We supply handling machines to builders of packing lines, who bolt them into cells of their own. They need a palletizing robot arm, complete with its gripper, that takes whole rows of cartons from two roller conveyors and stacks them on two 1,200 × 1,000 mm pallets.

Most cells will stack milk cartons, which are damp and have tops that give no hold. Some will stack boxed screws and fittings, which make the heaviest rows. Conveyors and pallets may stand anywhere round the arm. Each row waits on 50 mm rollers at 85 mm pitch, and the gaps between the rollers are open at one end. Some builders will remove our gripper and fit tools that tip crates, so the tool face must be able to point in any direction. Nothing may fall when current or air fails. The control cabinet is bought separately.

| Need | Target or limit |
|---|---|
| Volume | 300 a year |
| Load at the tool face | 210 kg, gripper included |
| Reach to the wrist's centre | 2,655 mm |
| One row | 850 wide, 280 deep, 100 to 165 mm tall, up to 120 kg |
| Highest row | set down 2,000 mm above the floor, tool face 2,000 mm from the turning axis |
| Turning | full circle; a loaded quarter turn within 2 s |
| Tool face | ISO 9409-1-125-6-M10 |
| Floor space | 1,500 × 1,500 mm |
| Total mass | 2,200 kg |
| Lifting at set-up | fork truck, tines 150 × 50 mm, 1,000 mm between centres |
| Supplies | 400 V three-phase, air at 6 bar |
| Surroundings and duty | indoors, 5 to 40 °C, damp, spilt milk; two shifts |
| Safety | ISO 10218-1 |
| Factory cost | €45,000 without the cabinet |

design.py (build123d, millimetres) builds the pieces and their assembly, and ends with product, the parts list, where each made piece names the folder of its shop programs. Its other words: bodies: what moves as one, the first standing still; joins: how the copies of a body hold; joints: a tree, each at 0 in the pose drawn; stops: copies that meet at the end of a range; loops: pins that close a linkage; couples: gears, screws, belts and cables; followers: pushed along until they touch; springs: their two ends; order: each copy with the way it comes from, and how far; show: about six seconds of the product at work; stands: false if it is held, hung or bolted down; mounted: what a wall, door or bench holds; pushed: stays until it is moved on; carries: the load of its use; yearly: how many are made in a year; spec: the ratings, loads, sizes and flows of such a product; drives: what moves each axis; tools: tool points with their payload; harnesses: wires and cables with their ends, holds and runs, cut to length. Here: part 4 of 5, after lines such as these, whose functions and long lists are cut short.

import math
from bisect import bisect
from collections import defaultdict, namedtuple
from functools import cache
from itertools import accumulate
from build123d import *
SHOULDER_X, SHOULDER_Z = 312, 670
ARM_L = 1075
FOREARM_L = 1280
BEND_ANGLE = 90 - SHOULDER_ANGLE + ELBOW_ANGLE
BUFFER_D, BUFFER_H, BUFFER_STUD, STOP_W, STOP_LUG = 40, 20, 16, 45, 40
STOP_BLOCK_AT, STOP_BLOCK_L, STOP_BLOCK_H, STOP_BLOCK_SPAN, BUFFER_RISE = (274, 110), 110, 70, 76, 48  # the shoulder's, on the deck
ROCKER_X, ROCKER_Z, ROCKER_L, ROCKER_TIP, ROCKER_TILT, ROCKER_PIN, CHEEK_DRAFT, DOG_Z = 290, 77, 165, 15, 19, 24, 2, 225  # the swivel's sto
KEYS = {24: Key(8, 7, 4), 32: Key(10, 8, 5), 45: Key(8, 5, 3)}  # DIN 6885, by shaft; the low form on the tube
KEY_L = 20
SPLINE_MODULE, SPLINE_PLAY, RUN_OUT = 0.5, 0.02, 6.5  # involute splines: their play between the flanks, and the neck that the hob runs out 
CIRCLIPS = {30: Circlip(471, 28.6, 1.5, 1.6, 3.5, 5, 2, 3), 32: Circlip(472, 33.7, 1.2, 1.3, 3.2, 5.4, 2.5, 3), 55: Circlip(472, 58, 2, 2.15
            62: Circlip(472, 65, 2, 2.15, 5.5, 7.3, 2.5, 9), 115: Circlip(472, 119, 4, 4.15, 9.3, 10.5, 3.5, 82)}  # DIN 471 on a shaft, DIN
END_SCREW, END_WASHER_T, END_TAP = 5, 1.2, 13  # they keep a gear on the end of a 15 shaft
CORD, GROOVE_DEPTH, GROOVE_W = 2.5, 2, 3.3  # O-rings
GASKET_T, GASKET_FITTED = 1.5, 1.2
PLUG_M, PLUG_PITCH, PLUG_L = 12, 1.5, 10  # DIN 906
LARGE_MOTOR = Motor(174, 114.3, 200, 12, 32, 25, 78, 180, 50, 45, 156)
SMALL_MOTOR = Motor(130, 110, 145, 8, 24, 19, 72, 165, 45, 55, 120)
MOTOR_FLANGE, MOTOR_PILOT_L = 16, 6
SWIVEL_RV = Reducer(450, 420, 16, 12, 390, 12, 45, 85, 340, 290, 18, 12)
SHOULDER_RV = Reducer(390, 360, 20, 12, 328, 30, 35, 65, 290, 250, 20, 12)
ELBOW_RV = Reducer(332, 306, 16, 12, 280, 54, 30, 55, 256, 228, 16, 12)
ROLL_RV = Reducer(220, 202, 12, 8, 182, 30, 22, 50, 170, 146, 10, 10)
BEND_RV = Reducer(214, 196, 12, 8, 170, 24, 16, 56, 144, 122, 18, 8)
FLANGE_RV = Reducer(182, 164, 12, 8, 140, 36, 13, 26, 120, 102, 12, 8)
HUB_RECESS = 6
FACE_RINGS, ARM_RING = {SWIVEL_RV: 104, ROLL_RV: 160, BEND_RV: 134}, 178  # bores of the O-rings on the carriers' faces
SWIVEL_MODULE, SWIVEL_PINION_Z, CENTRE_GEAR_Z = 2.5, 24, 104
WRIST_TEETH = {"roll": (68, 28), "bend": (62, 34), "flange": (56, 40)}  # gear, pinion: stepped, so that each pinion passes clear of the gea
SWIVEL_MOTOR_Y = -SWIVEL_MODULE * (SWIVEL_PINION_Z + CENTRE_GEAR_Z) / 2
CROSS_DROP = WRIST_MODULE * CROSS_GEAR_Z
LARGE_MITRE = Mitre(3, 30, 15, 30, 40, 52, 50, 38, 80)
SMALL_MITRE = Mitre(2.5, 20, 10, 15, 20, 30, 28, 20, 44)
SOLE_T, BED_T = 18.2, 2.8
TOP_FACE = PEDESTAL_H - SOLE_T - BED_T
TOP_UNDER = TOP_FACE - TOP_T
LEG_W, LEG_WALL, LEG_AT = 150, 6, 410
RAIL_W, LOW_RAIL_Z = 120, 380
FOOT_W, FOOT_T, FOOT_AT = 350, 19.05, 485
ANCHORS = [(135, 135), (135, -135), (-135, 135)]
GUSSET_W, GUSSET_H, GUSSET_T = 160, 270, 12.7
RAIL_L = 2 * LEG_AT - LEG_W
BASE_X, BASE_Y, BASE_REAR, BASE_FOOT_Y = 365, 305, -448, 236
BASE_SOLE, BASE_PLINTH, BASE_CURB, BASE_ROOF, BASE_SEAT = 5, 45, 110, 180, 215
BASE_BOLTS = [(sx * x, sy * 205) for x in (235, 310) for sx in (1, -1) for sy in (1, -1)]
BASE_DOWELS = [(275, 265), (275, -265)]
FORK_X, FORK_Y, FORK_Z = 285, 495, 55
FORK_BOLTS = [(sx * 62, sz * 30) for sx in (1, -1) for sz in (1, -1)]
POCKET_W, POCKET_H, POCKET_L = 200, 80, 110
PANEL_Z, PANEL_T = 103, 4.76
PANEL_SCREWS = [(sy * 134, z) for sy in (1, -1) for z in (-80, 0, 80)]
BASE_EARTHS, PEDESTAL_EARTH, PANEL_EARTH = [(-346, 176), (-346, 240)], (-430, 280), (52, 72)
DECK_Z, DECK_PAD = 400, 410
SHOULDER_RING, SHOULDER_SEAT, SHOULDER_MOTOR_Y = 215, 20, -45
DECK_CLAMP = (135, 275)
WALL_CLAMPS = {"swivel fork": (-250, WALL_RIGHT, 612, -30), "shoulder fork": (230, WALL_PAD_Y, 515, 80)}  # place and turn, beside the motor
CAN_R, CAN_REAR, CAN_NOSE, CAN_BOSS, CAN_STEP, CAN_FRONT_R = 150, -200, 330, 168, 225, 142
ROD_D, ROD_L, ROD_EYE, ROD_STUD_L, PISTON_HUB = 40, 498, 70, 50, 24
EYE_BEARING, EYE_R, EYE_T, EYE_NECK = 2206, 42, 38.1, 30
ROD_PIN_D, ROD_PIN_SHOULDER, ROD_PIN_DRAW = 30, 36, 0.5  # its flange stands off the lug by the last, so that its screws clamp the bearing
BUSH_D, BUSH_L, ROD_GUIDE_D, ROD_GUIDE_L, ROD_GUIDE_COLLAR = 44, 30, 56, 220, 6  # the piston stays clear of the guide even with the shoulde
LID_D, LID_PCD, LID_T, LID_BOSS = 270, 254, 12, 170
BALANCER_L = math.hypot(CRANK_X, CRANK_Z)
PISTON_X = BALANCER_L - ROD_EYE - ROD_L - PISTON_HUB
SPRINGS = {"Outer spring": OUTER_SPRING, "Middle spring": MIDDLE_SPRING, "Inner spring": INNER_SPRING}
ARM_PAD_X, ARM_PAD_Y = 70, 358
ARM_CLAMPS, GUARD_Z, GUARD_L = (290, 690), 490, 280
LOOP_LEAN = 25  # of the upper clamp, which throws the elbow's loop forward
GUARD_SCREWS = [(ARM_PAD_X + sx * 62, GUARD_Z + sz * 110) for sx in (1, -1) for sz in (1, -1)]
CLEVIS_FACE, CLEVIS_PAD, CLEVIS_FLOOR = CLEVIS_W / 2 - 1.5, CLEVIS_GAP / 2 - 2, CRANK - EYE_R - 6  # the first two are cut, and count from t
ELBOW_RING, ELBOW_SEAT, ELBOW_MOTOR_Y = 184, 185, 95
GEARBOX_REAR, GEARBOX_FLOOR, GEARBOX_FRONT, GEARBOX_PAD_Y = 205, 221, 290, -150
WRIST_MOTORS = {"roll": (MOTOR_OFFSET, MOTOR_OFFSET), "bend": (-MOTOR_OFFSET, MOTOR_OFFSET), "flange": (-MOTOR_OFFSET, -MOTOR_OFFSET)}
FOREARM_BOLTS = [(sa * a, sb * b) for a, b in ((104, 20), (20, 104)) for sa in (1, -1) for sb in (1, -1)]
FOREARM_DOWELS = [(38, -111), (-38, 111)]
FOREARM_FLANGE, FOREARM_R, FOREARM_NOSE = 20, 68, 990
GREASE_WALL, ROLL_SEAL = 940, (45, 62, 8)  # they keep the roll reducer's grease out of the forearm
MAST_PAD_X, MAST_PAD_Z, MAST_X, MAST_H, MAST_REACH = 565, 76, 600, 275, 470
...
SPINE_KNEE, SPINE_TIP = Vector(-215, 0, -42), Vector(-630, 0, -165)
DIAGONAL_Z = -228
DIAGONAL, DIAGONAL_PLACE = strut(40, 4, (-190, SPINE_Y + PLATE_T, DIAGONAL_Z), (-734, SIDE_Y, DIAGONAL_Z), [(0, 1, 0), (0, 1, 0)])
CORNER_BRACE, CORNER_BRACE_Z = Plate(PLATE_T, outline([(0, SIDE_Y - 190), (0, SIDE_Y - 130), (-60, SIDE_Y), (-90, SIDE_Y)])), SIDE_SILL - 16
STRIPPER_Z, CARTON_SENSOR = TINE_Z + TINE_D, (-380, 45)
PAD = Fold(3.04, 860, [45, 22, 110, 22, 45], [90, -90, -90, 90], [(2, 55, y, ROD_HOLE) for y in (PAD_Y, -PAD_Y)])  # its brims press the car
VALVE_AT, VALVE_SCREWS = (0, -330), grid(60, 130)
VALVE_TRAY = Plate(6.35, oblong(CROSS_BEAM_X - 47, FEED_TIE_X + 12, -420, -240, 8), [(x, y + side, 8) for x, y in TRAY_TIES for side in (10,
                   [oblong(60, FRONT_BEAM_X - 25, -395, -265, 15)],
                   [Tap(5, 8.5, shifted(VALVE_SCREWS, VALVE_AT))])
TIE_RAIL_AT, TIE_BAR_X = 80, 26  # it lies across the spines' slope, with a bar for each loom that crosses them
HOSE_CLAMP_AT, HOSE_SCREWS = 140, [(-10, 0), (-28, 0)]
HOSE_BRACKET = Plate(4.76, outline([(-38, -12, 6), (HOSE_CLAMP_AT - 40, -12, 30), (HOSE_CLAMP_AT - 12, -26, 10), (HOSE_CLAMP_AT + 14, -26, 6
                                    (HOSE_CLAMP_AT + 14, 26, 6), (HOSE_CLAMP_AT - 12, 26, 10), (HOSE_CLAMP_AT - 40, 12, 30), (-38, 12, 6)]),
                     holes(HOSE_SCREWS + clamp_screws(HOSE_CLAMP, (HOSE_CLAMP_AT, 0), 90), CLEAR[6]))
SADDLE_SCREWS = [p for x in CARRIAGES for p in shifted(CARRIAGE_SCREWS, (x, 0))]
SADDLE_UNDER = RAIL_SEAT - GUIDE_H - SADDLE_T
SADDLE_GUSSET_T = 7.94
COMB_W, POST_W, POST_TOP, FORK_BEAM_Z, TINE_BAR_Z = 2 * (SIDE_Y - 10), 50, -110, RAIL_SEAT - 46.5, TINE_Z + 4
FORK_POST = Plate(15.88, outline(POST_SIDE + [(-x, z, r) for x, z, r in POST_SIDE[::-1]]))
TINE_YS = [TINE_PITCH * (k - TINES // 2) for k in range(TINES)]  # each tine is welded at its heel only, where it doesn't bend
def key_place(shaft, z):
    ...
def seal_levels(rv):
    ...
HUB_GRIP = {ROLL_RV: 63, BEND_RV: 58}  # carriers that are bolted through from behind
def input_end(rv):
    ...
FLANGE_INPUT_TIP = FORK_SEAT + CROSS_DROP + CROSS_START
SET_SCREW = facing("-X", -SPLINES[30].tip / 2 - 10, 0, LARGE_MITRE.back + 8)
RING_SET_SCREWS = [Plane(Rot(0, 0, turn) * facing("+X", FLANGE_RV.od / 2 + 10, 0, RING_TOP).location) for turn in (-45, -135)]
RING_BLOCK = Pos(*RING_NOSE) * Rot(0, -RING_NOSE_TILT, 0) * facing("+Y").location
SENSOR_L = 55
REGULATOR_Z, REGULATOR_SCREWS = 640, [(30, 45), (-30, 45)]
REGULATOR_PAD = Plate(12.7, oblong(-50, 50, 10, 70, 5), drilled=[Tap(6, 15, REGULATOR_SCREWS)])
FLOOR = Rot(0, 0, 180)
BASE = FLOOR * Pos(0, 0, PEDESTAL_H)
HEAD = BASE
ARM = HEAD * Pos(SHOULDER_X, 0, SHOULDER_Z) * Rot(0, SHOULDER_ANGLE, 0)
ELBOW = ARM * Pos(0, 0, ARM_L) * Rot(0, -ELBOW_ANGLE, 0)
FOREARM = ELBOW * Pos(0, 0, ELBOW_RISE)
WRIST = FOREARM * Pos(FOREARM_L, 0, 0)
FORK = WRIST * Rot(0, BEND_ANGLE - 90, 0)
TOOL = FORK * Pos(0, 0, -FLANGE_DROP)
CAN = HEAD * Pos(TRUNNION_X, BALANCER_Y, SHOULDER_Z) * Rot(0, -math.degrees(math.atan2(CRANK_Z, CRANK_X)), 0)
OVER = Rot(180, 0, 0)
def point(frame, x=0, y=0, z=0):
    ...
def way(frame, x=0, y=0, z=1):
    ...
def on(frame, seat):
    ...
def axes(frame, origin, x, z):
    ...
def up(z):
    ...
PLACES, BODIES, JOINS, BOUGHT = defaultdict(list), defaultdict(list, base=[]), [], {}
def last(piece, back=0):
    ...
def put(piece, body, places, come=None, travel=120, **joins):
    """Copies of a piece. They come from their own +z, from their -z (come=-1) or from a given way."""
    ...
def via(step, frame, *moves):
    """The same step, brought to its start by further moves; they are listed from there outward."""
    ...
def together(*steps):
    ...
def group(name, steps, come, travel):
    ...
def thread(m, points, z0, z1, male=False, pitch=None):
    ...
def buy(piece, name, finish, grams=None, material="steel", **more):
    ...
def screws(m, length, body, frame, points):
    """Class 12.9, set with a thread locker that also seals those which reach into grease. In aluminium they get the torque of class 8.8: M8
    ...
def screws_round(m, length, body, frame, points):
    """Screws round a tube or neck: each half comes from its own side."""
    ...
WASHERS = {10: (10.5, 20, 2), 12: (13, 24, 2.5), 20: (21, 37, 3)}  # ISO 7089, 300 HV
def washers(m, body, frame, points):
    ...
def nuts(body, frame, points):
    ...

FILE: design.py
def dowels(d, length, body, frame, points, holder):
    """Half of each stands in the holder, under the frame's z = 0."""
    return put(buy(f"Dowel {d}x{length}", f"ISO2338 {d}x{length}", "ground steel"), body, [frame * Pos(*at, -length / 2) for at in points], travel=length, press=holder)


def keys(shaft, body, frame, levels):
    key = KEYS[shaft]
    piece = buy(f"Key {key.width}x{key.height}", f"parallel key DIN 6885 A {key.width} x {key.height} x {KEY_L}", "steel", 6)
    return put(piece, body, [frame * key_place(shaft, z) for z in levels], travel=10)


def bearing(number, place, shaft, housing, come=None, travel=60):
    """shaft, housing: the body and the copy of each seat; no copy where the ring slides on."""
    bore, d, w = BEARINGS[number]
    kind = f"sealed spherical roller bearing BS2-{number}-2RS, 66 kN, 60 kN static" if number == EYE_BEARING else f"deep groove ball bearing {number}-2RS C3"
    name, grams = f"{kind}, {bore} x {d} x {w}", 0.0042 * (d * d - bore * bore) * w
    return together(*[put(buy(f"Bearing {number} {side} ring", name, "steel", round(share * grams)), body, place, come, travel, **({"press": seat} if seat else {}))
                      for side, share, (body, seat) in (("inner", 0.3, shaft), ("outer", 0.7, housing))])


def retain(size, body, place, come=None):
    clip = CIRCLIPS[size]
    return put(buy(f"Circlip {size}", f"circlip DIN {clip.standard} {size} x {clip.t}", "blackened steel", clip.grams, "spring steel", flexible=True), body, place, come, 20)


def buffers(body, places):
    piece = buy("Buffer", f"rubber stop buffer {BUFFER_D} x {BUFFER_H}, 70 Shore A, stud M8 x {BUFFER_STUD}", "black rubber", 55, "rubber NBR", threads=thread(8, [(0, 0)], 0, -BUFFER_STUD, True))
    return [put(piece, body, place, travel=BUFFER_STUD + 4) for place in places]


def post_buffers(body, post):
    return buffers(body, [on(post, facing(way, x)) for way, x in (("+X", STOP_W / 2), ("-X", -STOP_W / 2))])


def ring_piece(bore):
    return buy(f"O ring {bore:.0f}", f"O-ring {bore:.0f} x {CORD}, NBR 70", "black rubber", round(bore / 53), "rubber NBR")


def seal(pilot, body, place):
    """An O-ring, stretched into a pilot's groove."""
    return {"put": put(ring_piece(pilot - 2 * GROOVE_DEPTH), body, place)["put"], "in_place": "opened"}


def face_seal(bore, body, face):
    return put(ring_piece(bore), body, face * up(-GROOVE_DEPTH / 2), travel=40)


def plugs(body, frame, points=((0, 0),)):
    piece = buy("Grease plug", "taper screw plug DIN906 M12x1.5, steel, hexagon socket 6", "zinc steel", 7, threads=thread(PLUG_M, [(0, 0)], 0, -PLUG_L, True, PLUG_PITCH))
    return put(piece, body, [frame * Pos(*at) for at in points], travel=15)


def grease_plugs(body, frame, seats):
    return [plugs(body, on(frame, seat), seat.features[0].points) for seat in seats]


def tube_plugs(tube, box, body, ends=2):
    piece = buy(f"{tube} plug", f"ribbed tube plug {box.w} x {box.h}", "black plastic", round(box.w * box.h / 130), "LDPE")
    return [put(piece, body, PLACES[tube][-1] * mouth, travel=20, press=last(tube)) for mouth in (up(box.length), OVER)[:ends]]


def bush(body, place, holder):
    return put(buy("Bush", f"wrapped PTFE-lined bush {ROD_D} x {BUSH_D} x {BUSH_L}", "bronze", 60), body, place, travel=40, press=holder)


Drive = namedtuple("Drive", "rv ratio grams rated peak speed motor")  # grams: case, carrier, input
DRIVES = {"swivel": Drive(SWIVEL_RV, 36, (27000, 42000, 11000), 3100, 7800, 95, LARGE_MOTOR),
          "shoulder": Drive(SHOULDER_RV, 211, (20000, 45000, 1200), 4400, 11000, 90, LARGE_MOTOR),
          "elbow": Drive(ELBOW_RV, 211, (14000, 38000, 1400), 4900, 12250, 95, LARGE_MOTOR),
          "roll": Drive(ROLL_RV, 81, (3500, 10500, 1200), 1350, 3000, 120, SMALL_MOTOR),
          "bend": Drive(BEND_RV, 81, (5000, 8200, 850), 1350, 3000, 120, SMALL_MOTOR),
          "flange": Drive(FLANGE_RV, 63, (2400, 5400, 140), 720, 1600, 190, SMALL_MOTOR)}


def reducer(axis, case, carrier, gear, come=None, travel=120):
    """case, carrier, gear: the body and the place of each. Its O-rings and its dowel go in on the bench."""
    rv, ratio, grams, rated, *_ = DRIVES[axis]
    name, piece = f"{'hollow ' * (axis in ('swivel', 'roll'))}cycloidal reducer {ratio}:1, {rated} N m, {rv.od} across, with main bearings and output seal", f"{axis.title()} reducer "
    taps = [] if rv in HUB_GRIP else thread(rv.hub_m, hub_bolts(rv), rv.front, rv.front - 2.2 * rv.hub_m)
    taps += thread(6, TUBE_SCREWS, rv.front, rv.front - 15) if rv is SWIVEL_RV else []
    end_tap = thread(END_SCREW, [(0, 0)], FLANGE_INPUT_TIP, FLANGE_INPUT_TIP + END_TAP) if rv is FLANGE_RV else []
    unit = together(put(buy(piece + "case", name, "blackened steel", grams[0]), *case), put(buy(piece + "carrier", name, "steel", grams[1], threads=taps), *carrier),
                    put(buy(piece + "input", name, "ground steel", grams[2], threads=end_tap), *gear))
    rings = [seal(rv.body, case[0], case[1] * up(z)) for z in seal_levels(rv)]
    rings += [face_seal(FACE_RINGS[rv], carrier[0], carrier[1] * up(rv.front))] if rv in FACE_RINGS else []
    pin = (6, 12) if DRIVES[axis].motor is SMALL_MOTOR else (10, 20)
    dowel = dowels(*pin, carrier[0], carrier[1] * up(rv.front), hub_dowel(rv), piece + "carrier-1")
    return group(f"{axis} reducer", [unit, *rings, dowel], way(case[1], z=come or 1), travel)


MOTORS = {"swivel": axes(HEAD, (0, SWIVEL_MOTOR_Y, DECK_PAD), (-1, 0, 0), (0, 0, -1)), "shoulder": axes(HEAD, (SHOULDER_X, SHOULDER_MOTOR_Y, SHOULDER_Z), (0, 0, -1), (0, 1, 0)),
          "elbow": axes(ELBOW, (0, ELBOW_MOTOR_Y, 0), (1, 0, 0), (0, 1, 0)),
          **{axis: axes(FOREARM, (GEARBOX_REAR, y, z), (0, 0, -1) if y > 0 else (0, -1, 0), (1, 0, 0)) for axis, (y, z) in WRIST_MOTORS.items()}}


def meshing(axis, gear_turn=0):
    """The turn of a wrist motor's shaft that sets a gap of its pinion against a tooth of its gear."""
    (y, z), (gear, pinion) = WRIST_MOTORS[axis], WRIST_TEETH[axis]
    toward = math.degrees(math.atan2(z, y))
    return toward + 270 * (y > 0) + ((toward - gear_turn) * gear - 180) / pinion


def servo(axis, body, pinion=None, turn=0):
    """A motor with its O-ring and pinion, and its four screws."""
    motor, place, rotor, piece = DRIVES[axis].motor, MOTORS[axis], f"{axis} rotor", f"{axis.title()} motor "
    large = motor is LARGE_MOTOR
    name, kg = f"AC servo motor 400 V {'5.5 kW, 30 N m, 18 A' if large else '2.7 kW, 12 N m, 7 A'}, 4000 rpm, with 24 V brake and absolute encoder ({axis})", 26 if large else 13
    shaft = place * Rot(0, 0, turn)
    steps = [together(put(buy(piece + "stator", name, "black paint", 570 * kg), body, place),
                      put(buy(piece + "rotor", name, "steel", 250 * kg, threads=thread(8, [(0, 0)], motor.reach, motor.reach - 20)), rotor, shaft),
                      put(buy(piece + "brake", name, "black paint", 150 * kg), body, place), put(buy(piece + "encoder", name, "#b3201c plastic", 30 * kg, "PBT-GF30"), body, place)),
             seal(motor.pilot, body, place * up(3))]
    if pinion:
        end = shaft * up(motor.collar + PINION_L)
        steps += [put(pinion, rotor, shaft * up(motor.collar)),
                  put(buy("Shaft end washer", "shaft end washer 8.4 x 40 x 3", "blackened steel", 28), rotor, end), screws(8, 20, rotor, end * up(3), [(0, 0)])]
    return [*group(f"{axis} motor", steps, way(place, z=-1), 110), screws(motor.m, 35 if large else 30, body, place * up(-MOTOR_FLANGE) * OVER, motor_bolts(motor))]


CLAMP_NAMES = {TRUNK_CLAMP: "Trunk clamp", ARM_CLAMP: "Harness clamp", HOSE_CLAMP: "Hose clamp"}
HOLDS = {}


def clamp(name, size, body, place, sheet=0):
    """A cable clamp on tapped holes, or with nuts behind a sheet."""
    piece = buy(CLAMP_NAMES[size], f"two-part cable clamp DIN 3015-1, smooth inside, {size.bore} bore", "#1d3fb4 plastic" if size is ARM_CLAMP else "black plastic", 60, "PP")
    steps = [put(piece, body, place, travel=30), screws(size.m, size.bolt if sheet else size.screw, body, place * up(2 * size.rise), clamp_screws(size))]
    HOLDS[name] = {"by": last(piece), "at": point(place, z=size.rise), "along": way(place, 0, 1, 0)}
    return steps + ([nuts(body, place * up(-sheet), clamp_screws(size))] if sheet else [])


def pedestal():
    """Four jack screws level the sole plate while its bed is poured, and come out when that has cured."""
    corners, steps = [FLOOR * Rot(0, 0, 90 * k) for k in range(4)], []
    steps.append(put("Pedestal top", "base", FLOOR * up(TOP_UNDER)))
    for corner in corners:
        steps.append(put("Pedestal leg", "base", corner * Pos(LEG_AT, LEG_AT, FOOT_T), -1, weld="Pedestal top-1"))
    for k, corner in enumerate(corners):
        legs = [f"Pedestal leg-{k + 1}", f"Pedestal leg-{(k - 1) % 4 + 1}"]
        for z, top in ((RAIL_UNDER + LEG_W / 2, ["Pedestal top-1"]), (LOW_RAIL_Z, [])):
            steps.append(put("Pedestal rail", "base", axes(corner, (LEG_AT, -RAIL_L / 2, z), (0, 0, 1), (0, 1, 0)), way(corner, 1, 0, 0), 200, weld=legs + top))
        for leg, turn in zip(legs, (0, 180)) if k % 2 == 0 else ():
            place = corner * Pos(LEG_AT, 0) * Rot(0, 0, turn) * Pos(-LEG_AT, 0) * KNEE_PLACE
            steps.append(put("Knee brace", "base", place, way(corner, 1, 0, 0), 200, weld=[leg, last("Pedestal rail", 1)]))
        steps.append(put("Pedestal foot", "base", corner * Pos(FOOT_AT, FOOT_AT), -1, weld=legs[0]))
        for turn in (0, 90):
            place = on(corner * Pos(LEG_AT, LEG_AT, FOOT_T) * Rot(0, 0, turn), facing("-Y", LEG_W / 2, GUSSET_T / 2))
            steps.append(put("Foot gusset", "base", place, way(place, 1, 0.2, 0), weld=[legs[0], last("Pedestal foot")]))
    steps.append(put("Regulator pad", "base", REGULATOR * up(-REGULATOR_PAD.t), weld="Pedestal leg-2"))
    bed = put(buy("Sole bed", "epoxy casting resin for chocking machines, steel-filled, 160 MPa", "dark grey resin", 1400, "epoxy resin"), "base", FLOOR * up(TOP_FACE), glue="Pedestal top-1")
    return [*group("pedestal", steps, [0, 0, 1], 100),
            put("Sole plate", "base", BASE * up(-SOLE_T)), {"put": bed["put"], "in_place": "poured"}, screws(12, 50, "base", BASE, SOLE_SCREWS),
            put(buy("Floor anchor", "heavy-duty floor anchor M20 with washer, drawn to the floor", "zinc steel", 150), "base", [c * Pos(FOOT_AT + x, FOOT_AT + y, FOOT_T) for c in corners for x, y in ANCHORS]),
            put(buy("Filter regulator", "air service unit G3/8 with bracket: lockable shut-off and exhaust valve, filter regulator 6 bar with gauge, soft-start and dump valve 24 V 2 W",
                    "#2b2e33 plastic", 1500, "aluminium"), "base", REGULATOR),
            screws(6, 16, "base", REGULATOR * up(4), REGULATOR_SCREWS)]


REGULATOR = axes(FLOOR, (-LEG_AT - LEG_W / 2 - REGULATOR_PAD.t, LEG_AT, REGULATOR_Z), (0, -1, 0), (-1, 0, 0))


def swivel():
    """The tube's seal goes in back first, so that its lip faces the grease."""
    seat, tube = on(HEAD, HEAD_UNDER), BASE * up(BASE_SEAT - CABLE_TUBE.outer[0][1])
    steps = [put("Turning head", "head", HEAD),
             put(buy("Tube seal", "rotary shaft seal 100 x 120 x 12, type A, nbr", "black rubber", 70, "rubber NBR"), "head", on(HEAD, HEAD_SEAL) * up(-14) * OVER, -1, press="Turning head-1"),
             *reducer("swivel", ("head", seat), ("base", seat), ("centre gear", seat)), screws(12, 65, "head", seat * up(SWIVEL_RV.flange), case_bolts(SWIVEL_RV)),
             put("Cable tube", "base", tube, -1, 220), screws(6, 20, "base", tube * OVER, TUBE_SCREWS),
             put("Base", "base", BASE, -1), screws(12, 60, "base", BASE * up(BASE_ROOF) * OVER, hub_bolts(SWIVEL_RV)),
             via(put("Tube liner", "base", tube * up(CABLE_TUBE.outer[-1][1] + TUBE_LINER.outer[0][1]) * OVER, -1, 250, press="Cable tube-1"), HEAD, (0, -500, 0))]
    order = [dowels(16, 32, "base", BASE, BASE_DOWELS, "Sole plate-1"), *group("swivel", steps, [0, 0, 1], 100),
             *grease_plugs("head", HEAD, HEAD_GREASE)]
    for end in (1, -1):
        bolts = [at for at in BASE_BOLTS if at[0] * end > 0]
        order += [via(step, BASE, (500 * end, 0, 0)) for step in (washers(20, "base", BASE * up(BASE_PLINTH - 2), bolts), screws(20, 100, "base", BASE * up(BASE_PLINTH + 1), bolts))]
    for k, (side, x) in enumerate((side, x) for side in (BASE, BASE * Rot(0, 0, 180)) for x in (FORK_X, -FORK_X)):
        pad, arm_z = on(side, facing("+Y", x, BASE_Y, FORK_Z)), FORK_Z - 13
        pocket = [put("Pocket flange", "base", pad), put("Pocket arm", "base", on(side, facing("+Y", x, BASE_Y + FORK_FLANGE.t, arm_z)), weld=last("Pocket flange")),
                  put("Forklift pocket", "base", on(side, facing("+X", x - POCKET_L / 2, FORK_Y, arm_z + (FORK_ARM.h + POCKET_H) / 2)), [0, 0, 1], weld=last("Pocket arm")),
                  *tube_plugs("Pocket arm", FORK_ARM, "base", 1)]
        order += [*group(f"fork pocket {k + 1}", pocket, way(pad), 50), via(screws(12, 30, "base", pad * up(FORK_FLANGE.t), FORK_BOLTS), side, (0, 0, 145), (0, 500, 0))]
    bar = on(HEAD, HEAD_FITTINGS[1])
    return [*order, *buffers("base", [BASE * place for place in SWIVEL_BUFFERS]), put("Stop rocker", "rocker", ROCKER_AXIS * Rot(0, 0, -ROCKER_TILT)),
            put("Rocker pin", "base", ROCKER_AXIS * up(-42), press="Base-1"),
            put("Clamp bar", "head", bar * Rot(0, 0, 180)), screws(8, 20, "head", bar * up(CLAMP_BAR.t), HEAD_FITTINGS[1].features[0].points),
            *clamp("deck", ARM_CLAMP, "head", HEAD * Pos(*DECK_CLAMP, DECK_PAD) * Rot(0, 0, -45)), *servo("swivel", "head", "Swivel pinion", 180 / SWIVEL_PINION_Z)]


ROCKER_AXIS = on(BASE, facing("+X", ROCKER_X, 0, ROCKER_Z))


def shoulder():
    seat, carrier = on(HEAD, HEAD_SHOULDER), on(ARM, facing("+Y", y=SHOULDER_SEAT))
    stop = HEAD * Pos(*STOP_BLOCK_AT, DECK_Z)
    return [put("Stop block", "head", stop), screws(16, 70, "head", stop * up(STOP_BLOCK_H - 22), ring(2, STOP_BLOCK_SPAN)),
            *post_buffers("head", HEAD * Pos(SHOULDER_X, 0, SHOULDER_Z) * SHOULDER_POST),
            *reducer("shoulder", ("head", seat), ("arm", carrier), ("shoulder rotor", MOTORS["shoulder"] * up(SHOULDER_SEAT - SHOULDER_MOTOR_Y))),
            screws(12, 55, "head", seat * up(SHOULDER_RV.flange), case_bolts(SHOULDER_RV)), *servo("shoulder", "head"),
            screws(8, 45, "shoulder rotor", seat * up(input_end(SHOULDER_RV)), [(0, 0)]),
            *group("lower arm", [put("Lower arm", "arm", ARM), *[face_seal(ARM_RING, "arm", on(ARM, hub) * up(-HUB_RECESS)) for hub in ARM_SEATS]], way(carrier), 60),
            screws(12, 90, "arm", on(ARM, ARM_SINKS[0]) * up(-12), hub_bolts(SHOULDER_RV)), *grease_plugs("arm", ARM, ARM_GREASE)]


def balancer():
    """A press sets the springs, and the lid then keeps the piston in. To fit or free the rod pin, the crank is turned into line with the rod,
    and two screws in place of the lid's plugs jack the piston off the lid. The eye is screwed hard against the rod's end, with thread locker;
    grease keeps the spacer on its bearing until the pin is in, whose two screws get 10 N m."""
    along = lambda x: on(CAN, facing("+X", x))
    piston, eye = along(PISTON_X - PISTON.outer[0][1]), axes(CAN, (BALANCER_L, 0, 0), (-1, 0, 0), (0, 1, 0))
    plunger = [put("Balancer rod", "balancer rod", along(PISTON_X + PISTON_HUB)), put("Balancer piston", "balancer rod", piston, -1),
               screws(20, 50, "balancer rod", piston * up(PISTON.bore[0][1]) * OVER, [(0, 0)])]
    collar, lid = along(CAN_NOSE + ROD_GUIDE_COLLAR), on(CAN, CAN_BACK)
    guide = [put("Rod guide", "balancer", collar * OVER), *[bush("balancer", mouth * up(-BUSH_L), "Rod guide-1") for mouth in (collar, collar * up(-ROD_GUIDE_L) * OVER)]]
    JOINS.append(["Rod guide-1", "Balancer case-1", "press"])
    stud = buy("Rod stud", f"stud bolt DIN 976 M20 x {ROD_STUD_L}, class 10.9", "blackened steel", 105, threads=thread(20, [(0, 0)], 0, ROD_STUD_L, True))
    nipple = buy("Grease nipple", "grease nipple M6, DIN 71412 A, straight", "zinc steel", 3.1, threads=thread(6, [(0, 0)], 0, -5.5, True))
    plate = eye * up(-EYE_T / 2)
    tip_ = [put("Rod eye", "balancer rod", plate), bearing(EYE_BEARING, eye * up(-EYE_BEARING_W / 2), ("arm", None), ("balancer rod", "Rod eye-1")),
            retain(EYE_BORE, "balancer rod", eye * up(EYE_BEARING_W / 2)), put(nipple, "balancer rod", on(plate, EYE_GREASE[0]), travel=10),
            put(stud, "balancer rod", on(plate, EYE_END) * up(-EYE_STUD), travel=30)]
    steps = [put("Balancer case", "balancer", CAN), *[bush("balancer", on(CAN, seat) * up(-BUSH_L), "Balancer case-1") for seat in CAN_SIDES],
             *group("rod guide", guide, way(collar), ROD_GUIDE_L),
             *[put(name, "balancer", along(PISTON_X + spring.step), -1, 520) for name, spring in SPRINGS.items()],
             *group("balancer plunger", plunger, way(CAN, -1, 0, 0), 600), *group("rod eye", tip_, way(CAN, 1, 0, 0), 50), put("Pin spacer", "arm", eye * up(-CLEVIS_PAD), -1, 20),
             put("Balancer lid", "balancer", lid), screws(8, 25, "balancer", lid * up(LID_T), ring(8, LID_PCD)), plugs("balancer", lid * up(LID_T), LID_JACKS)]
    order = group("balancer", steps, way(CAN, -1, 0, 1), 500)
    for seat in HEAD_TRUNNIONS:
        flange = on(HEAD, seat) * up(TRUNNION.outer[0][1])
        order += [put("Trunnion pin", "head", flange * OVER, -1, 100), screws(8, 25, "head", flange, ring(4, 70))]
    flange = on(ARM, ARM_CLEVIS) * up(ROD_PIN_DRAW + ROD_PIN.outer[0][1])
    return [*order, put("Rod pin", "arm", flange * OVER, -1, 100), screws(6, 20, "arm", flange, PIN_SCREWS)]


def elbow():
    seat, carrier = on(ELBOW, ELBOW_REDUCER), on(ARM, facing("+Y", 0, ELBOW_SEAT, ARM_L))
    steps = [put("Elbow housing", "elbow", ELBOW),
             *reducer("elbow", ("elbow", seat), ("arm", carrier), ("elbow rotor", MOTORS["elbow"] * up(ELBOW_SEAT - ELBOW_MOTOR_Y))),
             screws(12, 60, "elbow", seat * up(ELBOW_RV.flange), case_bolts(ELBOW_RV)), *servo("elbow", "elbow"),
             screws(8, 60, "elbow rotor", seat * up(input_end(ELBOW_RV)), [(0, 0)]),
             *grease_plugs("elbow", ELBOW, ELBOW_PLUGS), *post_buffers("elbow", ELBOW * ELBOW_POST)]
    return [*group("elbow", steps, way(seat, z=-1), 60), screws(12, 90, "arm", on(ARM, ARM_SINKS[1]) * up(-12), hub_bolts(ELBOW_RV))]


def end_screw(body, place):
    return [put(buy("Gear washer", "large or penny washer M5, 20 x 1.2, zinc steel", "zinc steel", 3), body, place, travel=20), screws(END_SCREW, 12, body, place * up(END_WASHER_T), [(0, 0)])]


def mitre(size, body, place):
    """A mitre gear slides onto its spline, and a screw keeps it on."""
    name = f"mitre gear, module {size.module}, {size.teeth} teeth, case-hardened, bore splined {size.bore} x {SPLINE_MODULE}"
    if size is SMALL_MITRE:
        return [put(buy("Small mitre gear", name + f" and nose turned to {size.nose}, to order", "ground steel", 140), body, place, -1, 60), *end_screw(body, place * up(size.floor) * OVER)]
    tapped = [{"male": False, "d": 6, "pitch": 1, "from": point(SET_SCREW.location), "to": point(SET_SCREW.location, z=-10)}]
    return [put(buy("Large mitre gear", name + ", counterbored and tapped to order", "ground steel", 700, threads=tapped), body, place, -1, 60),
            put(buy("Set screw", "ISO4026 M6x10", "blackened steel"), body, on(place, SET_SCREW), travel=14)]

def cross_drive(body, host, frame, turn):
    """A cartridge with two bearings, its cross shaft and a mitre gear; and the spur gear, which slides on once that is screwed in."""
    axis = on(frame, facing("+Y"))
    shaft, inner, outer = axis * Rot(0, 0, turn), SMALL_MITRE.mount, CARTRIDGE_END - BEARINGS[6002][2]
    fixed = on(WRIST, facing("+Y")) if host == "wrist" else axis
    steps = [put("Bearing cartridge", host, fixed * up(inner)), put("Cross shaft", body, shaft * up(CROSS_START)),
             *[bearing(6002, shaft * up(z), (body, last("Cross shaft")), (host, None), come) for z, come in ((inner, -1), (outer, 1))], *mitre(SMALL_MITRE, body, shaft)]
    return ([*group(body, steps, way(axis), 130), screws(6, 30, host, fixed * up(CARTRIDGE_END - 7), CARTRIDGE_SCREWS)],
            [put("Cross gear", body, shaft * up(CARTRIDGE_END), travel=60), *end_screw(body, shaft * up(CARTRIDGE_END + CROSS_GEAR.z1))])


LOWER_APEX = FORK * up(-CROSS_DROP)
ROLL_AXIS = on(FOREARM, facing("+X"))
BEND_TUBE_AXIS = ROLL_AXIS * Rot(0, 0, 180)


def wrist():
    rear, ahead = way(FOREARM, -1, 0, 0), way(FOREARM, 1, 0, 0)
    large, small = (ROLL_AXIS * up(FOREARM_L - gear.mount) for gear in (LARGE_MITRE, SMALL_MITRE))
    outer = [put("Bend tube", "bend tube", BEND_TUBE_AXIS * up(BEND_TUBE[0] + BEND_END_L)), put("Bend tail", "bend tube", BEND_TUBE_AXIS * up(BEND_TUBE[0]), -1, 30, weld="Bend tube-1"),
             put("Bend nose", "bend tube", BEND_TUBE_AXIS * up(BEND_TUBE[1]) * OVER, -1, 30, weld="Bend tube-1"),
             bearing(6006, large * up(-BEARINGS[6006][2]), ("bend tube", "Bend nose-1"), ("wrist", None)),
             put("Quill", "wrist", large * up(-QUILL_SEAT), rear, 1000, press="Wrist housing-1"), retain(55, "wrist", large),
             *mitre(LARGE_MITRE, "bend tube", BEND_TUBE_AXIS * up(FOREARM_L) * OVER)]
    inner = [put("Flange shaft", "flange shaft", ROLL_AXIS * up(FLANGE_SHAFT[0] + STUB_L)),
             *[put("Shaft stub", "flange shaft", place, -1, 30, weld="Flange shaft-1") for place in (ROLL_AXIS * up(FLANGE_SHAFT[0]), ROLL_AXIS * up(FLANGE_SHAFT[1]) * OVER)],
             bearing(6002, small * up(-BEARINGS[6002][2]), ("flange shaft", "Shaft stub-2"), ("bend tube", None))]
    shafts = [*outer, *group("inner shaft", inner, ahead, 1080), retain(32, "bend tube", small), *mitre(SMALL_MITRE, "flange shaft", ROLL_AXIS * up(FOREARM_L) * OVER)]
    seat = on(FOREARM, FOREARM_FRONT)
    roll = reducer("roll", ("elbow", seat), ("wrist", seat), ("roll tube", seat), -1, 860)
    steps = [put("Wrist housing", "wrist", WRIST), *grease_plugs("wrist", WRIST, WRIST_GREASE), *group("wrist shafts", shafts, rear, 260), *roll,
             screws(10, 80, "wrist", seat * up(ROLL_RV.front - HUB_GRIP[ROLL_RV]) * OVER, hub_bolts(ROLL_RV)),
             *group("fork", [put("Wrist fork", "fork", FORK), *grease_plugs("fork", FORK, FORK_GREASE)], way(FORK, z=-1), 220)]

    seat = facing("+Y", y=NOSE_RIGHT - BEND_RV.front)
    case, carrier, half_tooth = on(FORK, seat), on(WRIST, seat), Rot(0, 0, 180 / LARGE_MITRE.teeth)
    bend = reducer("bend", ("fork", case), ("wrist", carrier), ("bend input", carrier * half_tooth), -1)
    bend[0]["steps"] += mitre(LARGE_MITRE, "bend input", on(WRIST, facing("+Y")) * half_tooth * OVER)
    cover = case * up(BEND_COVER.bore[0][1]) * OVER
    steps += [*bend, screws(8, 70, "wrist", carrier * up(BEND_RV.front - HUB_GRIP[BEND_RV]) * OVER, hub_bolts(BEND_RV)),
              put("Bend cover", "fork", cover), screws(8, 40, "fork", cover * up(BEND_COVER.outer[0][1]), case_bolts(BEND_RV)), *grease_plugs("fork", cover, [BEND_GREASE])]

    seat, half_tooth = on(FORK, FORK_BOTTOM), Rot(0, 0, 180 / SMALL_MITRE.teeth + 90 - BEND_ANGLE)
    flange = reducer("flange", ("fork", seat), ("flange", seat), ("flange input", seat * half_tooth))
    flange[0]["steps"] += mitre(SMALL_MITRE, "flange input", LOWER_APEX * OVER * half_tooth)
    steps += [*flange, screws(8, 25, "fork", seat * up(FLANGE_RV.flange), case_bolts(FLANGE_RV))]

    upper, upper_gear = cross_drive("upper cross shaft", "wrist", WRIST, 180 / SMALL_MITRE.teeth)
    lower, lower_gear = cross_drive("lower cross shaft", "fork", LOWER_APEX, BEND_ANGLE - 90)
    lid = on(FORK, FORK_LEFT_SEAT) * up(GASKET_FITTED)
    return [*steps, *upper, bearing(6818, on(FORK, facing("+Y", y=FORK_BEARING_Y)), ("wrist", "Bearing cartridge-1"), ("fork", None)),
            retain(FORK_BORE, "fork", on(FORK, facing("+Y", y=FORK_CLIP_Y))),
            *lower, *upper_gear, *lower_gear, put("Side gasket", "fork", on(FORK, FORK_LEFT_SEAT)),
            put("Side cover", "fork", lid), screws(6, 20, "fork", lid * up(SIDE_COVER.t), SIDE_COVER_SCREWS), plugs("fork", lid * up(SIDE_COVER.t), SIDE_COVER_PLUGS),
            put("Tool flange", "flange", TOOL, -1), screws(8, 25, "flange", TOOL * up(TOOL_SINK) * OVER, hub_bolts(FLANGE_RV))]


def forearm():
    """Its flange closes the gearbox metal to metal, on a film of anaerobic sealant."""
    rear, ahead = way(FOREARM, -1, 0, 0), way(FOREARM, 1, 0, 0)
    tube, gear_x, bend_end = ROLL_AXIS * up(ROLL_TUBE[0]), ROLL_TUBE[0] - ROLL_GEAR.blank.bore[0][1], BEND_TUBE_AXIS * up(BEND_TUBE[0])
    lip = buy("Roll seal", "rotary shaft seal {} x {} x {}, type A, nbr".format(*ROLL_SEAL), "black rubber", 20, "rubber NBR")
    steps = [put("Forearm", "elbow", FOREARM), put(lip, "elbow", ROLL_AXIS * up(GREASE_WALL - 1) * OVER, -1, press="Forearm-1"), *grease_plugs("elbow", FOREARM, FOREARM_GREASE),
             *group("wrist", wrist(), ahead, 820), *screws_round(8, 45, "elbow", on(FOREARM, FOREARM_FRONT) * up(ROLL_RV.flange), case_bolts(ROLL_RV))]
    housing = ROLL_AXIS * up(GEARBOX_FRONT - HOUSING_T)
    outer = [put("Roll tube", "roll tube", tube * up(ROLL_TAIL_L)), put("Roll tail", "roll tube", tube, -1, 30, weld="Roll tube-1"),
             put("Roll nose", "roll tube", tube * up(ROLL_L) * OVER, -1, 30, weld="Roll tube-1"),
             bearing(6009, ROLL_AXIS * up(ROLL_BEARING_X), ("roll tube", "Roll tail-1"), ("elbow", None), -1), put("Bearing housing", "elbow", housing, -1, 60),
             via({**keys(45, "roll tube", tube, ROLL_KEYS), "travel": 5}, tube, (0, 0, -60)), put("Roll gear", "roll tube", ROLL_AXIS * up(gear_x), -1, press="Roll tail-1")]
    middle = [put("Bend gear", "bend tube", bend_end), bearing(6908, ROLL_AXIS * up(gear_x), ("bend tube", "Bend gear-1"), ("roll tube", None))]
    hub = ROLL_AXIS * up(GEARBOX_FLOOR - BEARINGS[6804][2])
    inner = [put("Flange gear", "flange shaft", hub), bearing(6804, hub, ("flange shaft", "Flange gear-1"), ("elbow", None), -1)]
    steps += [*group("roll tube", outer, rear, 820), screws(6, 16, "elbow", housing * OVER, HOUSING_SCREWS),
              *group("bend gear", middle, rear, 80), retain(30, "bend tube", bend_end * up(BEND_CLIP) * OVER), *group("flange gear", inner, rear, 40)]
    flange = ROLL_AXIS * up(GEARBOX_FRONT + FOREARM_FLANGE)
    return [dowels(10, 20, "elbow", on(ELBOW, ELBOW_FRONT), FOREARM_DOWELS, "Elbow housing-1"), *group("forearm", steps, ahead, 120),
            *[via(washers(12, "elbow", flange, [at for at in FOREARM_BOLTS if at[1] * side > 0]), flange, (0, 400 * side, 0)) for side in (1, -1)],
            *screws_round(12, 50, "elbow", flange * up(WASHERS[12][2]), FOREARM_BOLTS), *servo("flange", "elbow", "End pinion", meshing("flange")),
            *servo("bend", "elbow", "Middle pinion", meshing("bend", 180)), *servo("roll", "elbow", "Roll pinion", meshing("roll"))]


def mast():
    foot, top = on(FOREARM, FOREARM_PAD), MAST_BASE + MAST_H
    tab = FOREARM * Pos(MAST_X + MAST_REACH, 0, top - MAST_TAB.t)
    steps = [put("Mast foot", "elbow", foot), put("Mast post", "elbow", FOREARM * Pos(MAST_X, 0, MAST_BASE), weld="Mast foot-1"),
             put("Mast boom", "elbow", on(FOREARM, facing("+X", MAST_X - 20, 0, top + MAST_BOOM.h / 2)), way(foot), weld="Mast post-1"),
             put("Mast stay", "elbow", FOREARM * MAST_STAY_PLACE, way(foot, 0, 1, 0), weld=["Mast post-1", "Mast boom-1"]),
             put("Mast gusset", "elbow", axes(FOREARM, (MAST_X - 20, -MAST_GUSSET.t / 2, MAST_BASE), (-1, 0, 0), (0, 1, 0)), weld=["Mast post-1", "Mast foot-1"]),
             put("Mast tab", "elbow", tab, -1, weld="Mast boom-1"), *tube_plugs("Mast boom", MAST_BOOM, "elbow")]
    return [*group("mast", steps, way(foot), 50), screws(8, 20, "elbow", foot * up(MAST_FOOT.t), MAST_SCREWS), *clamp("mast", HOSE_CLAMP, "elbow", tab * Pos(8, 0) * OVER * Rot(0, 0, 90))]


CYLINDERS = {"fork": axes(TOOL, (FORK_CYLINDER_X, 0, FORK_CYLINDER_Z), (0, 1, 0), (1, 0, 0)),
             "left pad": axes(TOOL, (PAD_X, PAD_Y, PAD_BRIDGE_Z), (0, 1, 0), (0, 0, -1)), "right pad": axes(TOOL, (PAD_X, -PAD_Y, PAD_BRIDGE_Z), (0, 1, 0), (0, 0, -1))}
VALVES = TOOL * Pos(*VALVE_AT, BEAM_TOP + VALVE_TRAY.t)
SPINE_SLOPE = axes(TOOL, SPINE_KNEE, SPINE_KNEE - SPINE_TIP, (SPINE_KNEE - SPINE_TIP).cross(Vector(0, 1, 0))) * Pos(-TIE_RAIL_AT, 0)
STRIPPER_FACE = on(TOOL, facing("+X", STRIPPER_X, 0, STRIPPER_Z))
SENSOR = STRIPPER_FACE * Pos(*CARTON_SENSOR, 1)


def air_cylinder(kind, stroke, place, body):
    name = f"ISO 15552 air cylinder 40 x {stroke}, 754 N at 6 bar, with elbow flow controls and two magnetic end switches 24 V PNP"
    barrel = buy(f"{kind} cylinder", name, "anodised aluminium", 600 + 2 * stroke, "aluminium", threads=thread(6, CYLINDER_SCREWS, 0, -16))
    piston = buy(f"{kind} cylinder rod", name, "chrome", 200 + 1.6 * stroke, threads=thread(12, [(0, 0)], CYLINDER_SHOULDER, CYLINDER_SHOULDER + 24, True, 1.25))
    return [together(put(barrel, "flange", place, -1, 60), put(piston, body, place)), screws(6, 25, "flange", place * up(PLATE_T), CYLINDER_SCREWS)]


def rod_nuts(body, cylinders, beyond=0):
    return put(buy("Rod nut", "ISO4035 M12x1.25", "zinc steel"), body, [CYLINDERS[name] * up(CYLINDER_SHOULDER + beyond) for name in cylinders], travel=30)


def distributor():
    """Its rotor is screwed to the gripper plate. Its stator slides over the flange reducer's case, where two set screws hold it, and carries the conduit's clamp."""
    name = f"through-bore rotary distributor, bore {TOOL_D}, to order: one air passage 8 mm 10 bar, eight gold slip rings 30 V 2 A for supply and fieldbus, M12 sockets"
    mouths = [(seat.location, 9.5) for seat in RING_SET_SCREWS] + [(RING_BLOCK * Pos(*at), 14) for at in HOSE_SCREWS]
    tapped = [{"male": False, "d": 6, "pitch": 1, "from": point(mouth), "to": point(mouth, z=-depth)} for mouth, depth in mouths]
    rotor = buy("Distributor rotor", name, "#2b2e33 paint", 1400, "aluminium", threads=thread(6, RING_SCREWS, -ADAPTER_T, 14 - ADAPTER_T))
    stator = buy("Distributor stator", name, "#2b2e33 paint", 1600, "aluminium", threads=tapped)
    bracket = TOOL * RING_BLOCK
    return [together(put(rotor, "flange", TOOL, travel=60), put(stator, "fork", TOOL)), screws(6, 30, "flange", TOOL * up(HEAD_PLATE_UNDER) * OVER, RING_SCREWS),
            put("Hose bracket", "fork", bracket), screws(6, 16, "fork", bracket * up(HOSE_BRACKET.t), HOSE_SCREWS),
            *clamp("wrist", HOSE_CLAMP, "fork", bracket * Pos(HOSE_CLAMP_AT, 0) * Rot(0, 0, 90) * OVER, HOSE_BRACKET.t)]


def gripper():
    down, rear = way(TOOL, z=-1), way(TOOL, -1, 0, 0)
    middle, sides, spines = BEAM_TOP - BEAM_W / 2, ["Side frame-1", "Side frame-2"], ["Spine-1", "Spine-2"]
    upright = lambda y: on(TOOL, facing("-Y", y=y))
    far_end = on(TOOL, facing("+X", FENCE_X - PLATE_T, 0, FENCE_Z))
    frame = [put("Cross beam", "flange", on(TOOL, facing("+Y", CROSS_BEAM_X, -SIDE_Y, middle))),
             put("Stringer", "flange", [on(TOOL, facing("-Y", 0, y, BEAM_UNDER)) for y in (STRINGER_Y + PLATE_T, -STRINGER_Y)], way(TOOL), weld="Cross beam-1"),
             put("Front beam", "flange", on(TOOL, facing("-Y", FRONT_BEAM_X, -STRINGER_Y - PLATE_T, BEAM_TOP - FRONT_BEAM.h / 2)), weld="Stringer-2"),
             put("Spine", "flange", [upright(SPINE_Y + PLATE_T), upright(-SPINE_Y)], way(TOOL, -1, 0, -1), weld="Cross beam-1"),
             put("Cylinder plate", "flange", CYLINDERS["fork"], weld=spines),
             put("Side frame", "flange", upright(SIDE_Y + PLATE_T), -1, weld="Cross beam-1"), put("Side frame", "flange", upright(-SIDE_Y), weld="Cross beam-1"),
             *[put("Diagonal", "flange", TOOL * up(DIAGONAL_Z) * turn * up(-DIAGONAL_Z) * DIAGONAL_PLACE, down, 400, weld=[spine, side]) for turn, spine, side in zip((Location(), OVER), spines, sides)],
             put("Pad bridge", "flange", TOOL * Pos(PAD_X, 0, PAD_BRIDGE_Z - PLATE_T), down, 300, weld=spines + sides),
             put("Stripper plate", "flange", STRIPPER_FACE, down, 200, weld=sides), put("Stop plate", "flange", far_end, down, 200, weld=sides),
             *[put("Corner brace", "flange", TOOL * Pos(FENCE_X - PLATE_T, 0, CORNER_BRACE_Z) * turn * up(-PLATE_T / 2), rear, weld=["Stop plate-1", side]) for turn, side in zip((Location(), OVER), sides)],
             put("Valve tray", "flange", TOOL * up(BEAM_TOP), weld=["Cross beam-1", "Front beam-1"]), put("Tie rail", "flange", SPINE_SLOPE, weld=spines)]
    frame += tube_plugs("Front beam", FRONT_BEAM, "flange", 1)
    seats = [put("Gripper plate", "flange", TOOL * up(HEAD_PLATE_UNDER)), put("Runner", "flange", [TOOL * Pos(RUNNER_X, y, RUNNER_TOP - RUNNER_H / 2) for y in (RUNNER_Y, -RUNNER_Y)], down),
             washers(10, "flange", TOOL * up(-ADAPTER_T), PLATE_SCREWS), screws(10, 45, "flange", TOOL * up(WASHERS[10][2] - ADAPTER_T), PLATE_SCREWS)]
    frame += group("rail seats", seats, way(TOOL, 1, 0, 0), 500)
    for outward, side in (("+Y", 1), ("-Y", -1)):
        face, points = on(TOOL, facing(outward, 0, side * (STRINGER_Y + PLATE_T), middle)), [(x, 0) for x in STRINGER_XS]
        frame += [washers(10, "flange", face, points), screws(10, 45, "flange", face * up(WASHERS[10][2]), points)]
    sensor = buy("Carton sensor", "diffuse photoelectric sensor M18 x 1, 24 V PNP, M12 plug", "nickel", 50, "brass", threads=thread(18, [(0, 0)], 0, SENSOR_L - 10, True, 1))
    frame += [put(sensor, "flange", SENSOR, travel=20),
              put(buy("Sensor nut", "panel nut M18 x 1", "nickel", 8, "brass", threads=thread(18, [(0, 0)], 0, 4, pitch=1)), "flange", STRIPPER_FACE * Pos(*CARTON_SENSOR, PLATE_T), travel=50)]
    guide = f"profile rail and two carriages 20, standard, {GUIDE_L} long, 17.8 kN each"
    for y in (RUNNER_Y, -RUNNER_Y):
        seat = TOOL * Pos(RUNNER_X, y, RAIL_SEAT) * OVER
        carriage = buy("Guide carriage", guide, "ground steel", 300, threads=thread(5, CARRIAGE_SCREWS, GUIDE_H, GUIDE_H - CARRIAGE_TAP))
        carriages = put(carriage, "comb", [TOOL * Pos(CARRIAGE_X + x, y, RAIL_SEAT) * OVER for x in CARRIAGES])
        frame += [together(put(buy("Guide rail", guide, "ground steel", 1060), "flange", seat), carriages), screws(5, 20, "flange", seat * up(9), GUIDE_SCREWS[3:]),
                  {**screws(5, 20, "flange", seat * up(9), GUIDE_SCREWS[:3]), "aside": {name: [180 * v for v in way(TOOL, 1, 0, 0)] for name in carriages["put"]}}]
    pads = ["left pad", "right pad"]
    frame += [*air_cylinder("Fork", FORK_STROKE, CYLINDERS["fork"], "comb"), *[step for side in pads for step in air_cylinder("Pad", PAD_STROKE, CYLINDERS[side], "pad")],
              rod_nuts("comb", ["fork"]), rod_nuts("pad", pads)]
    saddles = [TOOL * Pos(CARRIAGE_X, y, SADDLE_UNDER) for y in (RUNNER_Y, -RUNNER_Y)]
    # The yoke is welded first, and both its saddles are faced and drilled in one set-up; the posts then go on its ends, well away from them.
    yoke = [put("Fork beam", "comb", on(TOOL, facing("+Y", FORK_POST_X, -COMB_W / 2, FORK_BEAM_Z))), put("Fork saddle", "comb", saddles, rear, weld="Fork beam-1"),
            *[put("Saddle gusset", "comb", on(saddle, facing("-Y", y=SADDLE_GUSSET_T / 2)), down, weld=["Fork beam-1", f"Fork saddle-{k}"]) for k, saddle in enumerate(saddles, 1)],
            put("Fork lug", "comb", CYLINDERS["fork"] * up(CYLINDER_SHOULDER + ROD_NUT_H), rear, weld="Fork beam-1")]
    comb = [*yoke, put("Fork post", "comb", on(TOOL, facing("-Y", FORK_POST_X, -COMB_W / 2)), weld="Fork beam-1"),
            put("Tine bar", "comb", on(TOOL, facing("+Y", FORK_POST_X, -COMB_W / 2, TINE_BAR_Z)), down, weld="Fork post-1"),
            put("Fork post", "comb", on(TOOL, facing("-Y", FORK_POST_X, COMB_W / 2 + FORK_POST.t)), -1, weld=["Fork beam-1", "Tine bar-1"]),
            put("Tine", "comb", [on(TOOL, facing("-X", TINE_HEEL, y, TINE_Z)) for y in TINE_YS], weld="Tine bar-1")]
    cap = buy("Tine plug", f"domed ribbed tube plug {TINE_D}", "black plastic", 5, "LDPE")
    comb += [put(cap, "comb", tine * mouth, travel=20, press=f"Tine-{k}") for mouth in (up(TINE_L - TINE_CAP), OVER) for k, tine in enumerate(PLACES["Tine"], 1)]
    pad = TOOL * Pos(PAD_X - PAD.legs[2] / 2, 0, PAD_BRIDGE_Z - CYLINDER_SHOULDER - ROD_NUT_H - PAD.t) * leg_frames(PAD)[2].inverse()
    # Without current, bus or air, each valve springs to its middle and its two check valves shut the cylinder's air in: comb and pad stop where they are,
    # and the pad keeps its grip. A button on each check valve lets that air out before a jam is cleared.
    valves = buy("Valve block", "fieldbus valve terminal, three spring-centred 5/3 solenoid valves 24 V 1 W, exhaust centre, each on a plate with two pilot-operated check valves and manual bleeds, "
                 "two with regulator plates at 1.5 bar, a pressure switch, and eight inputs on four M12 sockets", "#2b2e33 plastic", 1700, "aluminium")
    frame += [put("Pressure pad", "pad", pad, down, 30), rod_nuts("pad", pads, ROD_NUT_H + PAD.t),
              put(valves, "flange", VALVES), screws(5, 12, "flange", VALVES * up(6), VALVE_SCREWS), *distributor()]
    under = TOOL * up(HEAD_PLATE_UNDER) * OVER
    bolts = [washers(10, "flange", under, TOOL_BOLTS), screws(10, 45, "flange", under * up(WASHERS[10][2]), TOOL_BOLTS)]
    return [dowels(10, 40, "flange", TOOL * OVER * up(10), TOOL_DOWEL, "Tool flange-1"), put("Tool adapter", "flange", TOOL * up(-ADAPTER_T), -1), *group("gripper", frame, down, 80),
            *[put("Set screw", "fork", on(TOOL, seat), travel=14) for seat in RING_SET_SCREWS],
            *[via(step, TOOL, (100, 0, 0), (0, 0, -600)) for step in bolts], *group("comb", comb, way(TOOL, 1, 0, 0), 600),
            *[via(screws(5, 20, "comb", saddle * OVER, SADDLE_SCREWS), TOOL, (0, 0, -100), (700, 0, 0)) for saddle in saddles], rod_nuts("comb", ["fork"], ROD_NUT_H + LUG_T)]


PANEL_FACE = on(BASE, BASE_PANEL) * up(PANEL_T)
BOARD = on(BASE, BASE_PANEL) * Pos(*BOARD_AT, -BOARD_STAND) * OVER
OUTLET_PLACE = on(ELBOW, ELBOW_FITTINGS[1]) * Pos(ELBOW_BRACKET_SCREWS[0][0] - OUTLET_BRACKET.holes[0][1], 0)
OUTLET_FACE = OUTLET_PLACE * leg_frames(OUTLET_BRACKET)[1] * OVER
EARTH_POINTS = [*[BASE * Pos(*at, BASE_PLINTH) for at in BASE_EARTHS], FLOOR * Pos(*PEDESTAL_EARTH, TOP_FACE), PANEL_FACE * Pos(*PANEL_EARTH)]  # masked from the paint


def lead_throughs(body, face, thickness, signal, air):
    """The user's connector and air union in a sheet, each with its nut."""
    male = thread(16, [(0, 0)], 0, -18, True, 1.5)
    return [put(buy("User socket", "M12 bulkhead connector, 8 pins, 30 V, 2 A", "nickel", 30, "brass", threads=male), body, face * Pos(*signal), travel=30),
            put(buy("Air union", "push-in bulkhead union for 8 mm hose", "nickel", 35, "brass", threads=male), body, face * Pos(*air), travel=30),
            put(buy("Panel nut", "panel nut M16 x 1.5", "nickel", 6, "brass", threads=thread(16, [(0, 0)], 0, 4, pitch=1.5)), body, [face * Pos(*at, -thickness) * OVER for at in (signal, air)], travel=20)]


def earth_screw(at):
    return [put("Earth lock washer", "base", at, travel=20), put(buy("Earth screw", "ISO4762 M6x12", "zinc steel"), "base", at * up(LOCK_WASHER_T + RING_T), travel=20)]

def dressing():
    """Clamps, brackets and guard along the arm, and the connector panel."""
    pad = lambda z: on(ARM, facing("+Y", ARM_PAD_X, ARM_PAD_Y, z))
    loop = on(ELBOW, ELBOW_FITTINGS[0]) * Pos(250, 0) * Rot(0, 0, -90) * Pos(-LOOP_BRACKET.holes[0][1], 0)
    back, from_below = on(BASE, BASE_PANEL), lambda step: via(step, ELBOW, (0, 0, -400))
    shelf = back * Pos(0, SHELF_SCREWS[0][1] - SHELF.holes[0][1]) * OVER * Rot(0, 0, -90)
    guard = pad(GUARD_Z) * Pos(-GUARD_TOP / 2 - GUARD_LIP - GUARD.t - 2 * bend_radius(GUARD), 0)
    order = [*clamp("low", ARM_CLAMP, "arm", pad(ARM_CLAMPS[0])), *clamp("high", ARM_CLAMP, "arm", pad(ARM_CLAMPS[1]) * Rot(0, 0, LOOP_LEAN)),
             put("Loop bracket", "elbow", loop), screws(8, 16, "elbow", on(ELBOW, ELBOW_FITTINGS[0]) * up(LOOP_BRACKET.t), ELBOW_BRACKET_SCREWS),
             *clamp("loop", ARM_CLAMP, "elbow", loop * leg_frames(LOOP_BRACKET)[1] * Pos(LOOP_CLAMP, 0) * Rot(0, 0, LOOP_TURN) * OVER, LOOP_BRACKET.t),
             *clamp("side", ARM_CLAMP, "elbow", on(ELBOW, ELBOW_FITTINGS[2]) * Rot(0, 0, 90)),
             put("Outlet bracket", "elbow", OUTLET_PLACE), screws(8, 16, "elbow", on(ELBOW, ELBOW_FITTINGS[1]) * up(OUTLET_BRACKET.t), ELBOW_BRACKET_SCREWS),
             *lead_throughs("elbow", OUTLET_FACE, OUTLET_BRACKET.t, *OUTLETS),
             *map(from_below, clamp("lower fork", ARM_CLAMP, "elbow", OUTLET_PLACE * Pos(*FORK_CLAMP, OUTLET_BRACKET.t), OUTLET_BRACKET.t)),
             *clamp("mouth", HOSE_CLAMP, "elbow", OUTLET_PLACE * leg_frames(OUTLET_BRACKET)[2] * Pos(*MOUTH_CLAMP) * Rot(0, 0, 90) * OVER, OUTLET_BRACKET.t),
             *map(from_below, clamp("roll feed", HOSE_CLAMP, "elbow", on(ELBOW, ELBOW_FITTINGS[3]))),
             *[step for name, (*at, turn) in WALL_CLAMPS.items() for step in clamp(name, HOSE_CLAMP, "head", on(HEAD, facing("-Y", *at)) * Rot(0, 0, turn))]]
    on_axis = clamp("axis", TRUNK_CLAMP, "head", on(PLACES["Clamp bar"][0], CLAMP_BAR_SEAT))  # closed on the laid harness, with motor and balancer in place
    HOLDS["axis"]["after"] = on_axis[-1]["put"][-1]
    connectors = [("Power", "heavy-duty rectangular connector 24B with locking levers, modular: 12 x 40 A, 20 x 16 A, 12 x 10 A and earth, 500 V", PANEL_FACE * Pos(*POWER_SOCKET), 420),
                  ("Signal", "heavy-duty rectangular connector 10B with locking levers, 42 x 10 A, 250 V", PANEL_FACE * Pos(*SIGNAL_SOCKET), 240)]
    panel = [put("Connector panel", "base", back), put("Cable shelf", "base", shelf), screws(6, 16, "base", PANEL_FACE, SHELF_SCREWS), nuts("base", back * up(-SHELF.t), SHELF_SCREWS),
             *clamp("shelf", TRUNK_CLAMP, "base", shelf * leg_frames(SHELF)[1] * Pos(SHELF_CLAMP, 0, SHELF.t) * Rot(0, 0, 90), SHELF.t),
             *[put(buy(f"{kind} socket", name, "#2b2e33 paint", grams, "aluminium"), "base", place) for kind, name, place, grams in connectors],
             put(buy("Battery box", "panel battery box with two CR123A lithium cells, 6 V", "black plastic", 110, "ABS"), "base", PANEL_FACE * Pos(*BATTERY_AT)),
             screws(4, 8, "base", PANEL_FACE * up(4), PANEL.drilled[0].points), *lead_throughs("base", PANEL_FACE, PANEL_T, USER_SOCKET, AIR_INLET),
             put(buy("Earth stud", "ISO4762 M6x20", "zinc steel"), "base", PANEL_FACE * Pos(*EARTH_AT)),
             put(buy("Earth lock washer", "toothed lock washer DIN 6798 A 6.4", "zinc steel", 0.3), "base", back * Pos(*EARTH_AT) * OVER, travel=20),
             put(buy("Earth nut", "ISO4032 M6", "zinc steel"), "base", back * Pos(*EARTH_AT, -LOCK_WASHER_T) * OVER, travel=20),
             put(buy("Board spacer", "spacer sleeve 3.2 x 6 x 8", "white plastic", 0.2, "PA6"), "base", [BOARD * Pos(*at, -BOARD_STAND) for at in BOARD_SCREWS]),
             put("Backup board", "base", BOARD), screws(3, 14, "base", BOARD * up(BOARD_T), BOARD_SCREWS),
             put("Earth nut", "base", back * Pos(*EARTH_AT, -LOCK_WASHER_T - EARTH_NUT_H - RING_T) * OVER, travel=12)]
    return [*order, *group("panel", panel, way(back), 300), screws(6, 14, "base", PANEL_FACE, PANEL_SCREWS), *on_axis,
            *[step for at in EARTH_POINTS for step in earth_screw(at)],
            put("Cable guard", "arm", guard), screws(6, 12, "arm", on(ARM, ARM_FITTINGS) * up(GUARD.t), [(x, -z) for x, z in GUARD_SCREWS]),
            *[put(buy(f"{kind} hood", name, "#2b2e33 paint", grams + 100, "aluminium"), "base", place) for kind, name, place, grams in connectors]]


ORDER = [*pedestal(), *swivel(), *shoulder(), *balancer(), *elbow(), *forearm(), *mast(), *gripper(), *dressing()]


# ---------------------------------------------------------------- Wiring
# The controller stands in a cabinet of its own, with the six amplifiers, the brake relays, the fuses and the stop circuit that cuts them all.
#   400 V three-phase from amplifiers 1 to 3, 18 A each (54 at peak): power socket 1-12, 6 mm2, to the swivel, shoulder and elbow motors
#   400 V three-phase from amplifiers 4 to 6, 7 A each (21 at peak): power socket 13-24, 1.5 mm2, to the roll, bend and flange motors
#   24 V from the brake relays, 1.2 A each: power socket 25-36, 0.5 mm2 insulated for 600 V like the phases beside them, to the brake pins of each motor's power plug
#   5 V, 0.2 A and a data pair from each amplifier's encoder input: signal socket 1-24, a screened cable to each encoder; the six screens go on through 27-32
#   6 V, under 1 mA, from the battery box through the backup board's fuse and diode to each encoder; signal socket 25-26 read its level
#   24 V, 0.5 A and the fieldbus from the controller: user socket, outlet on the elbow, tool conduit, distributor, to the valve terminal. It works three valves,
#     and reads the pressure switch, both end switches of each cylinder and the carton sensor, which the program waits for before the arm moves
#   Protective earth: the power socket's leading earth contact (45), the panel's stud, and 6 mm2 straps on to the base and the pedestal
#   24 V, 0.1 A from the stop circuit to the dump valve on the pedestal, which vents the gripper's supply at any stop and fills it slowly afterwards
#   Air at 6 bar: lockable shut-off, filter regulator, dump valve, air union, outlet, tool conduit, distributor, valve block, two hoses to each cylinder; 1.5 bar to the pad's
# No motor wire lies open outside the base: a closed sleeve covers the trunk, and from it a closed conduit, sealed on with a shrunk boot, runs into each plug's gland.

PAIRS = {"kind": "7x0.2 screened robot cable, three twisted pairs and a drain wire, for a twist of 360 degrees a metre", "d": 5.2}


def end(copy, by, frame, at=(0, 0, 0), out=(0, 0, 1), **more):
    return {"on": copy, "by": by, "at": point(frame, *at), "out": way(frame, *out), **more}


def breakout(frame, at, along):
    return {"at": point(frame, *at), "along": way(frame, *along)}


def tie(copy, frame, at, along):
    return {"tie": copy, **breakout(frame, at, along)}


def led(frame, *points):
    return [point(frame, *at) for at in points]


def covered(cover):
    return lambda *run: {"via": list(run), "cover": cover}


def hose(start, finish):
    return {"kind": "PU air hose", "d": 8, "from": start, "to": finish}


def user_cable(start, finish):
    nets = [("TOOL 24V", "brown", 0.3), ("TOOL 0V", "blue", 0.3), ("VALVE 24V", "red", 0.2), ("VALVE 0V", "black", 0.2), ("CAN H", "white", 0.01), ("CAN L", "grey", 0.01), ("BUS SCREEN", "green", 0)]
    return {**PAIRS, "from": start, "to": finish, "cores": [[net, str(k), str(k), colour, amps] for k, (net, colour, amps) in enumerate(nets, 1)]}
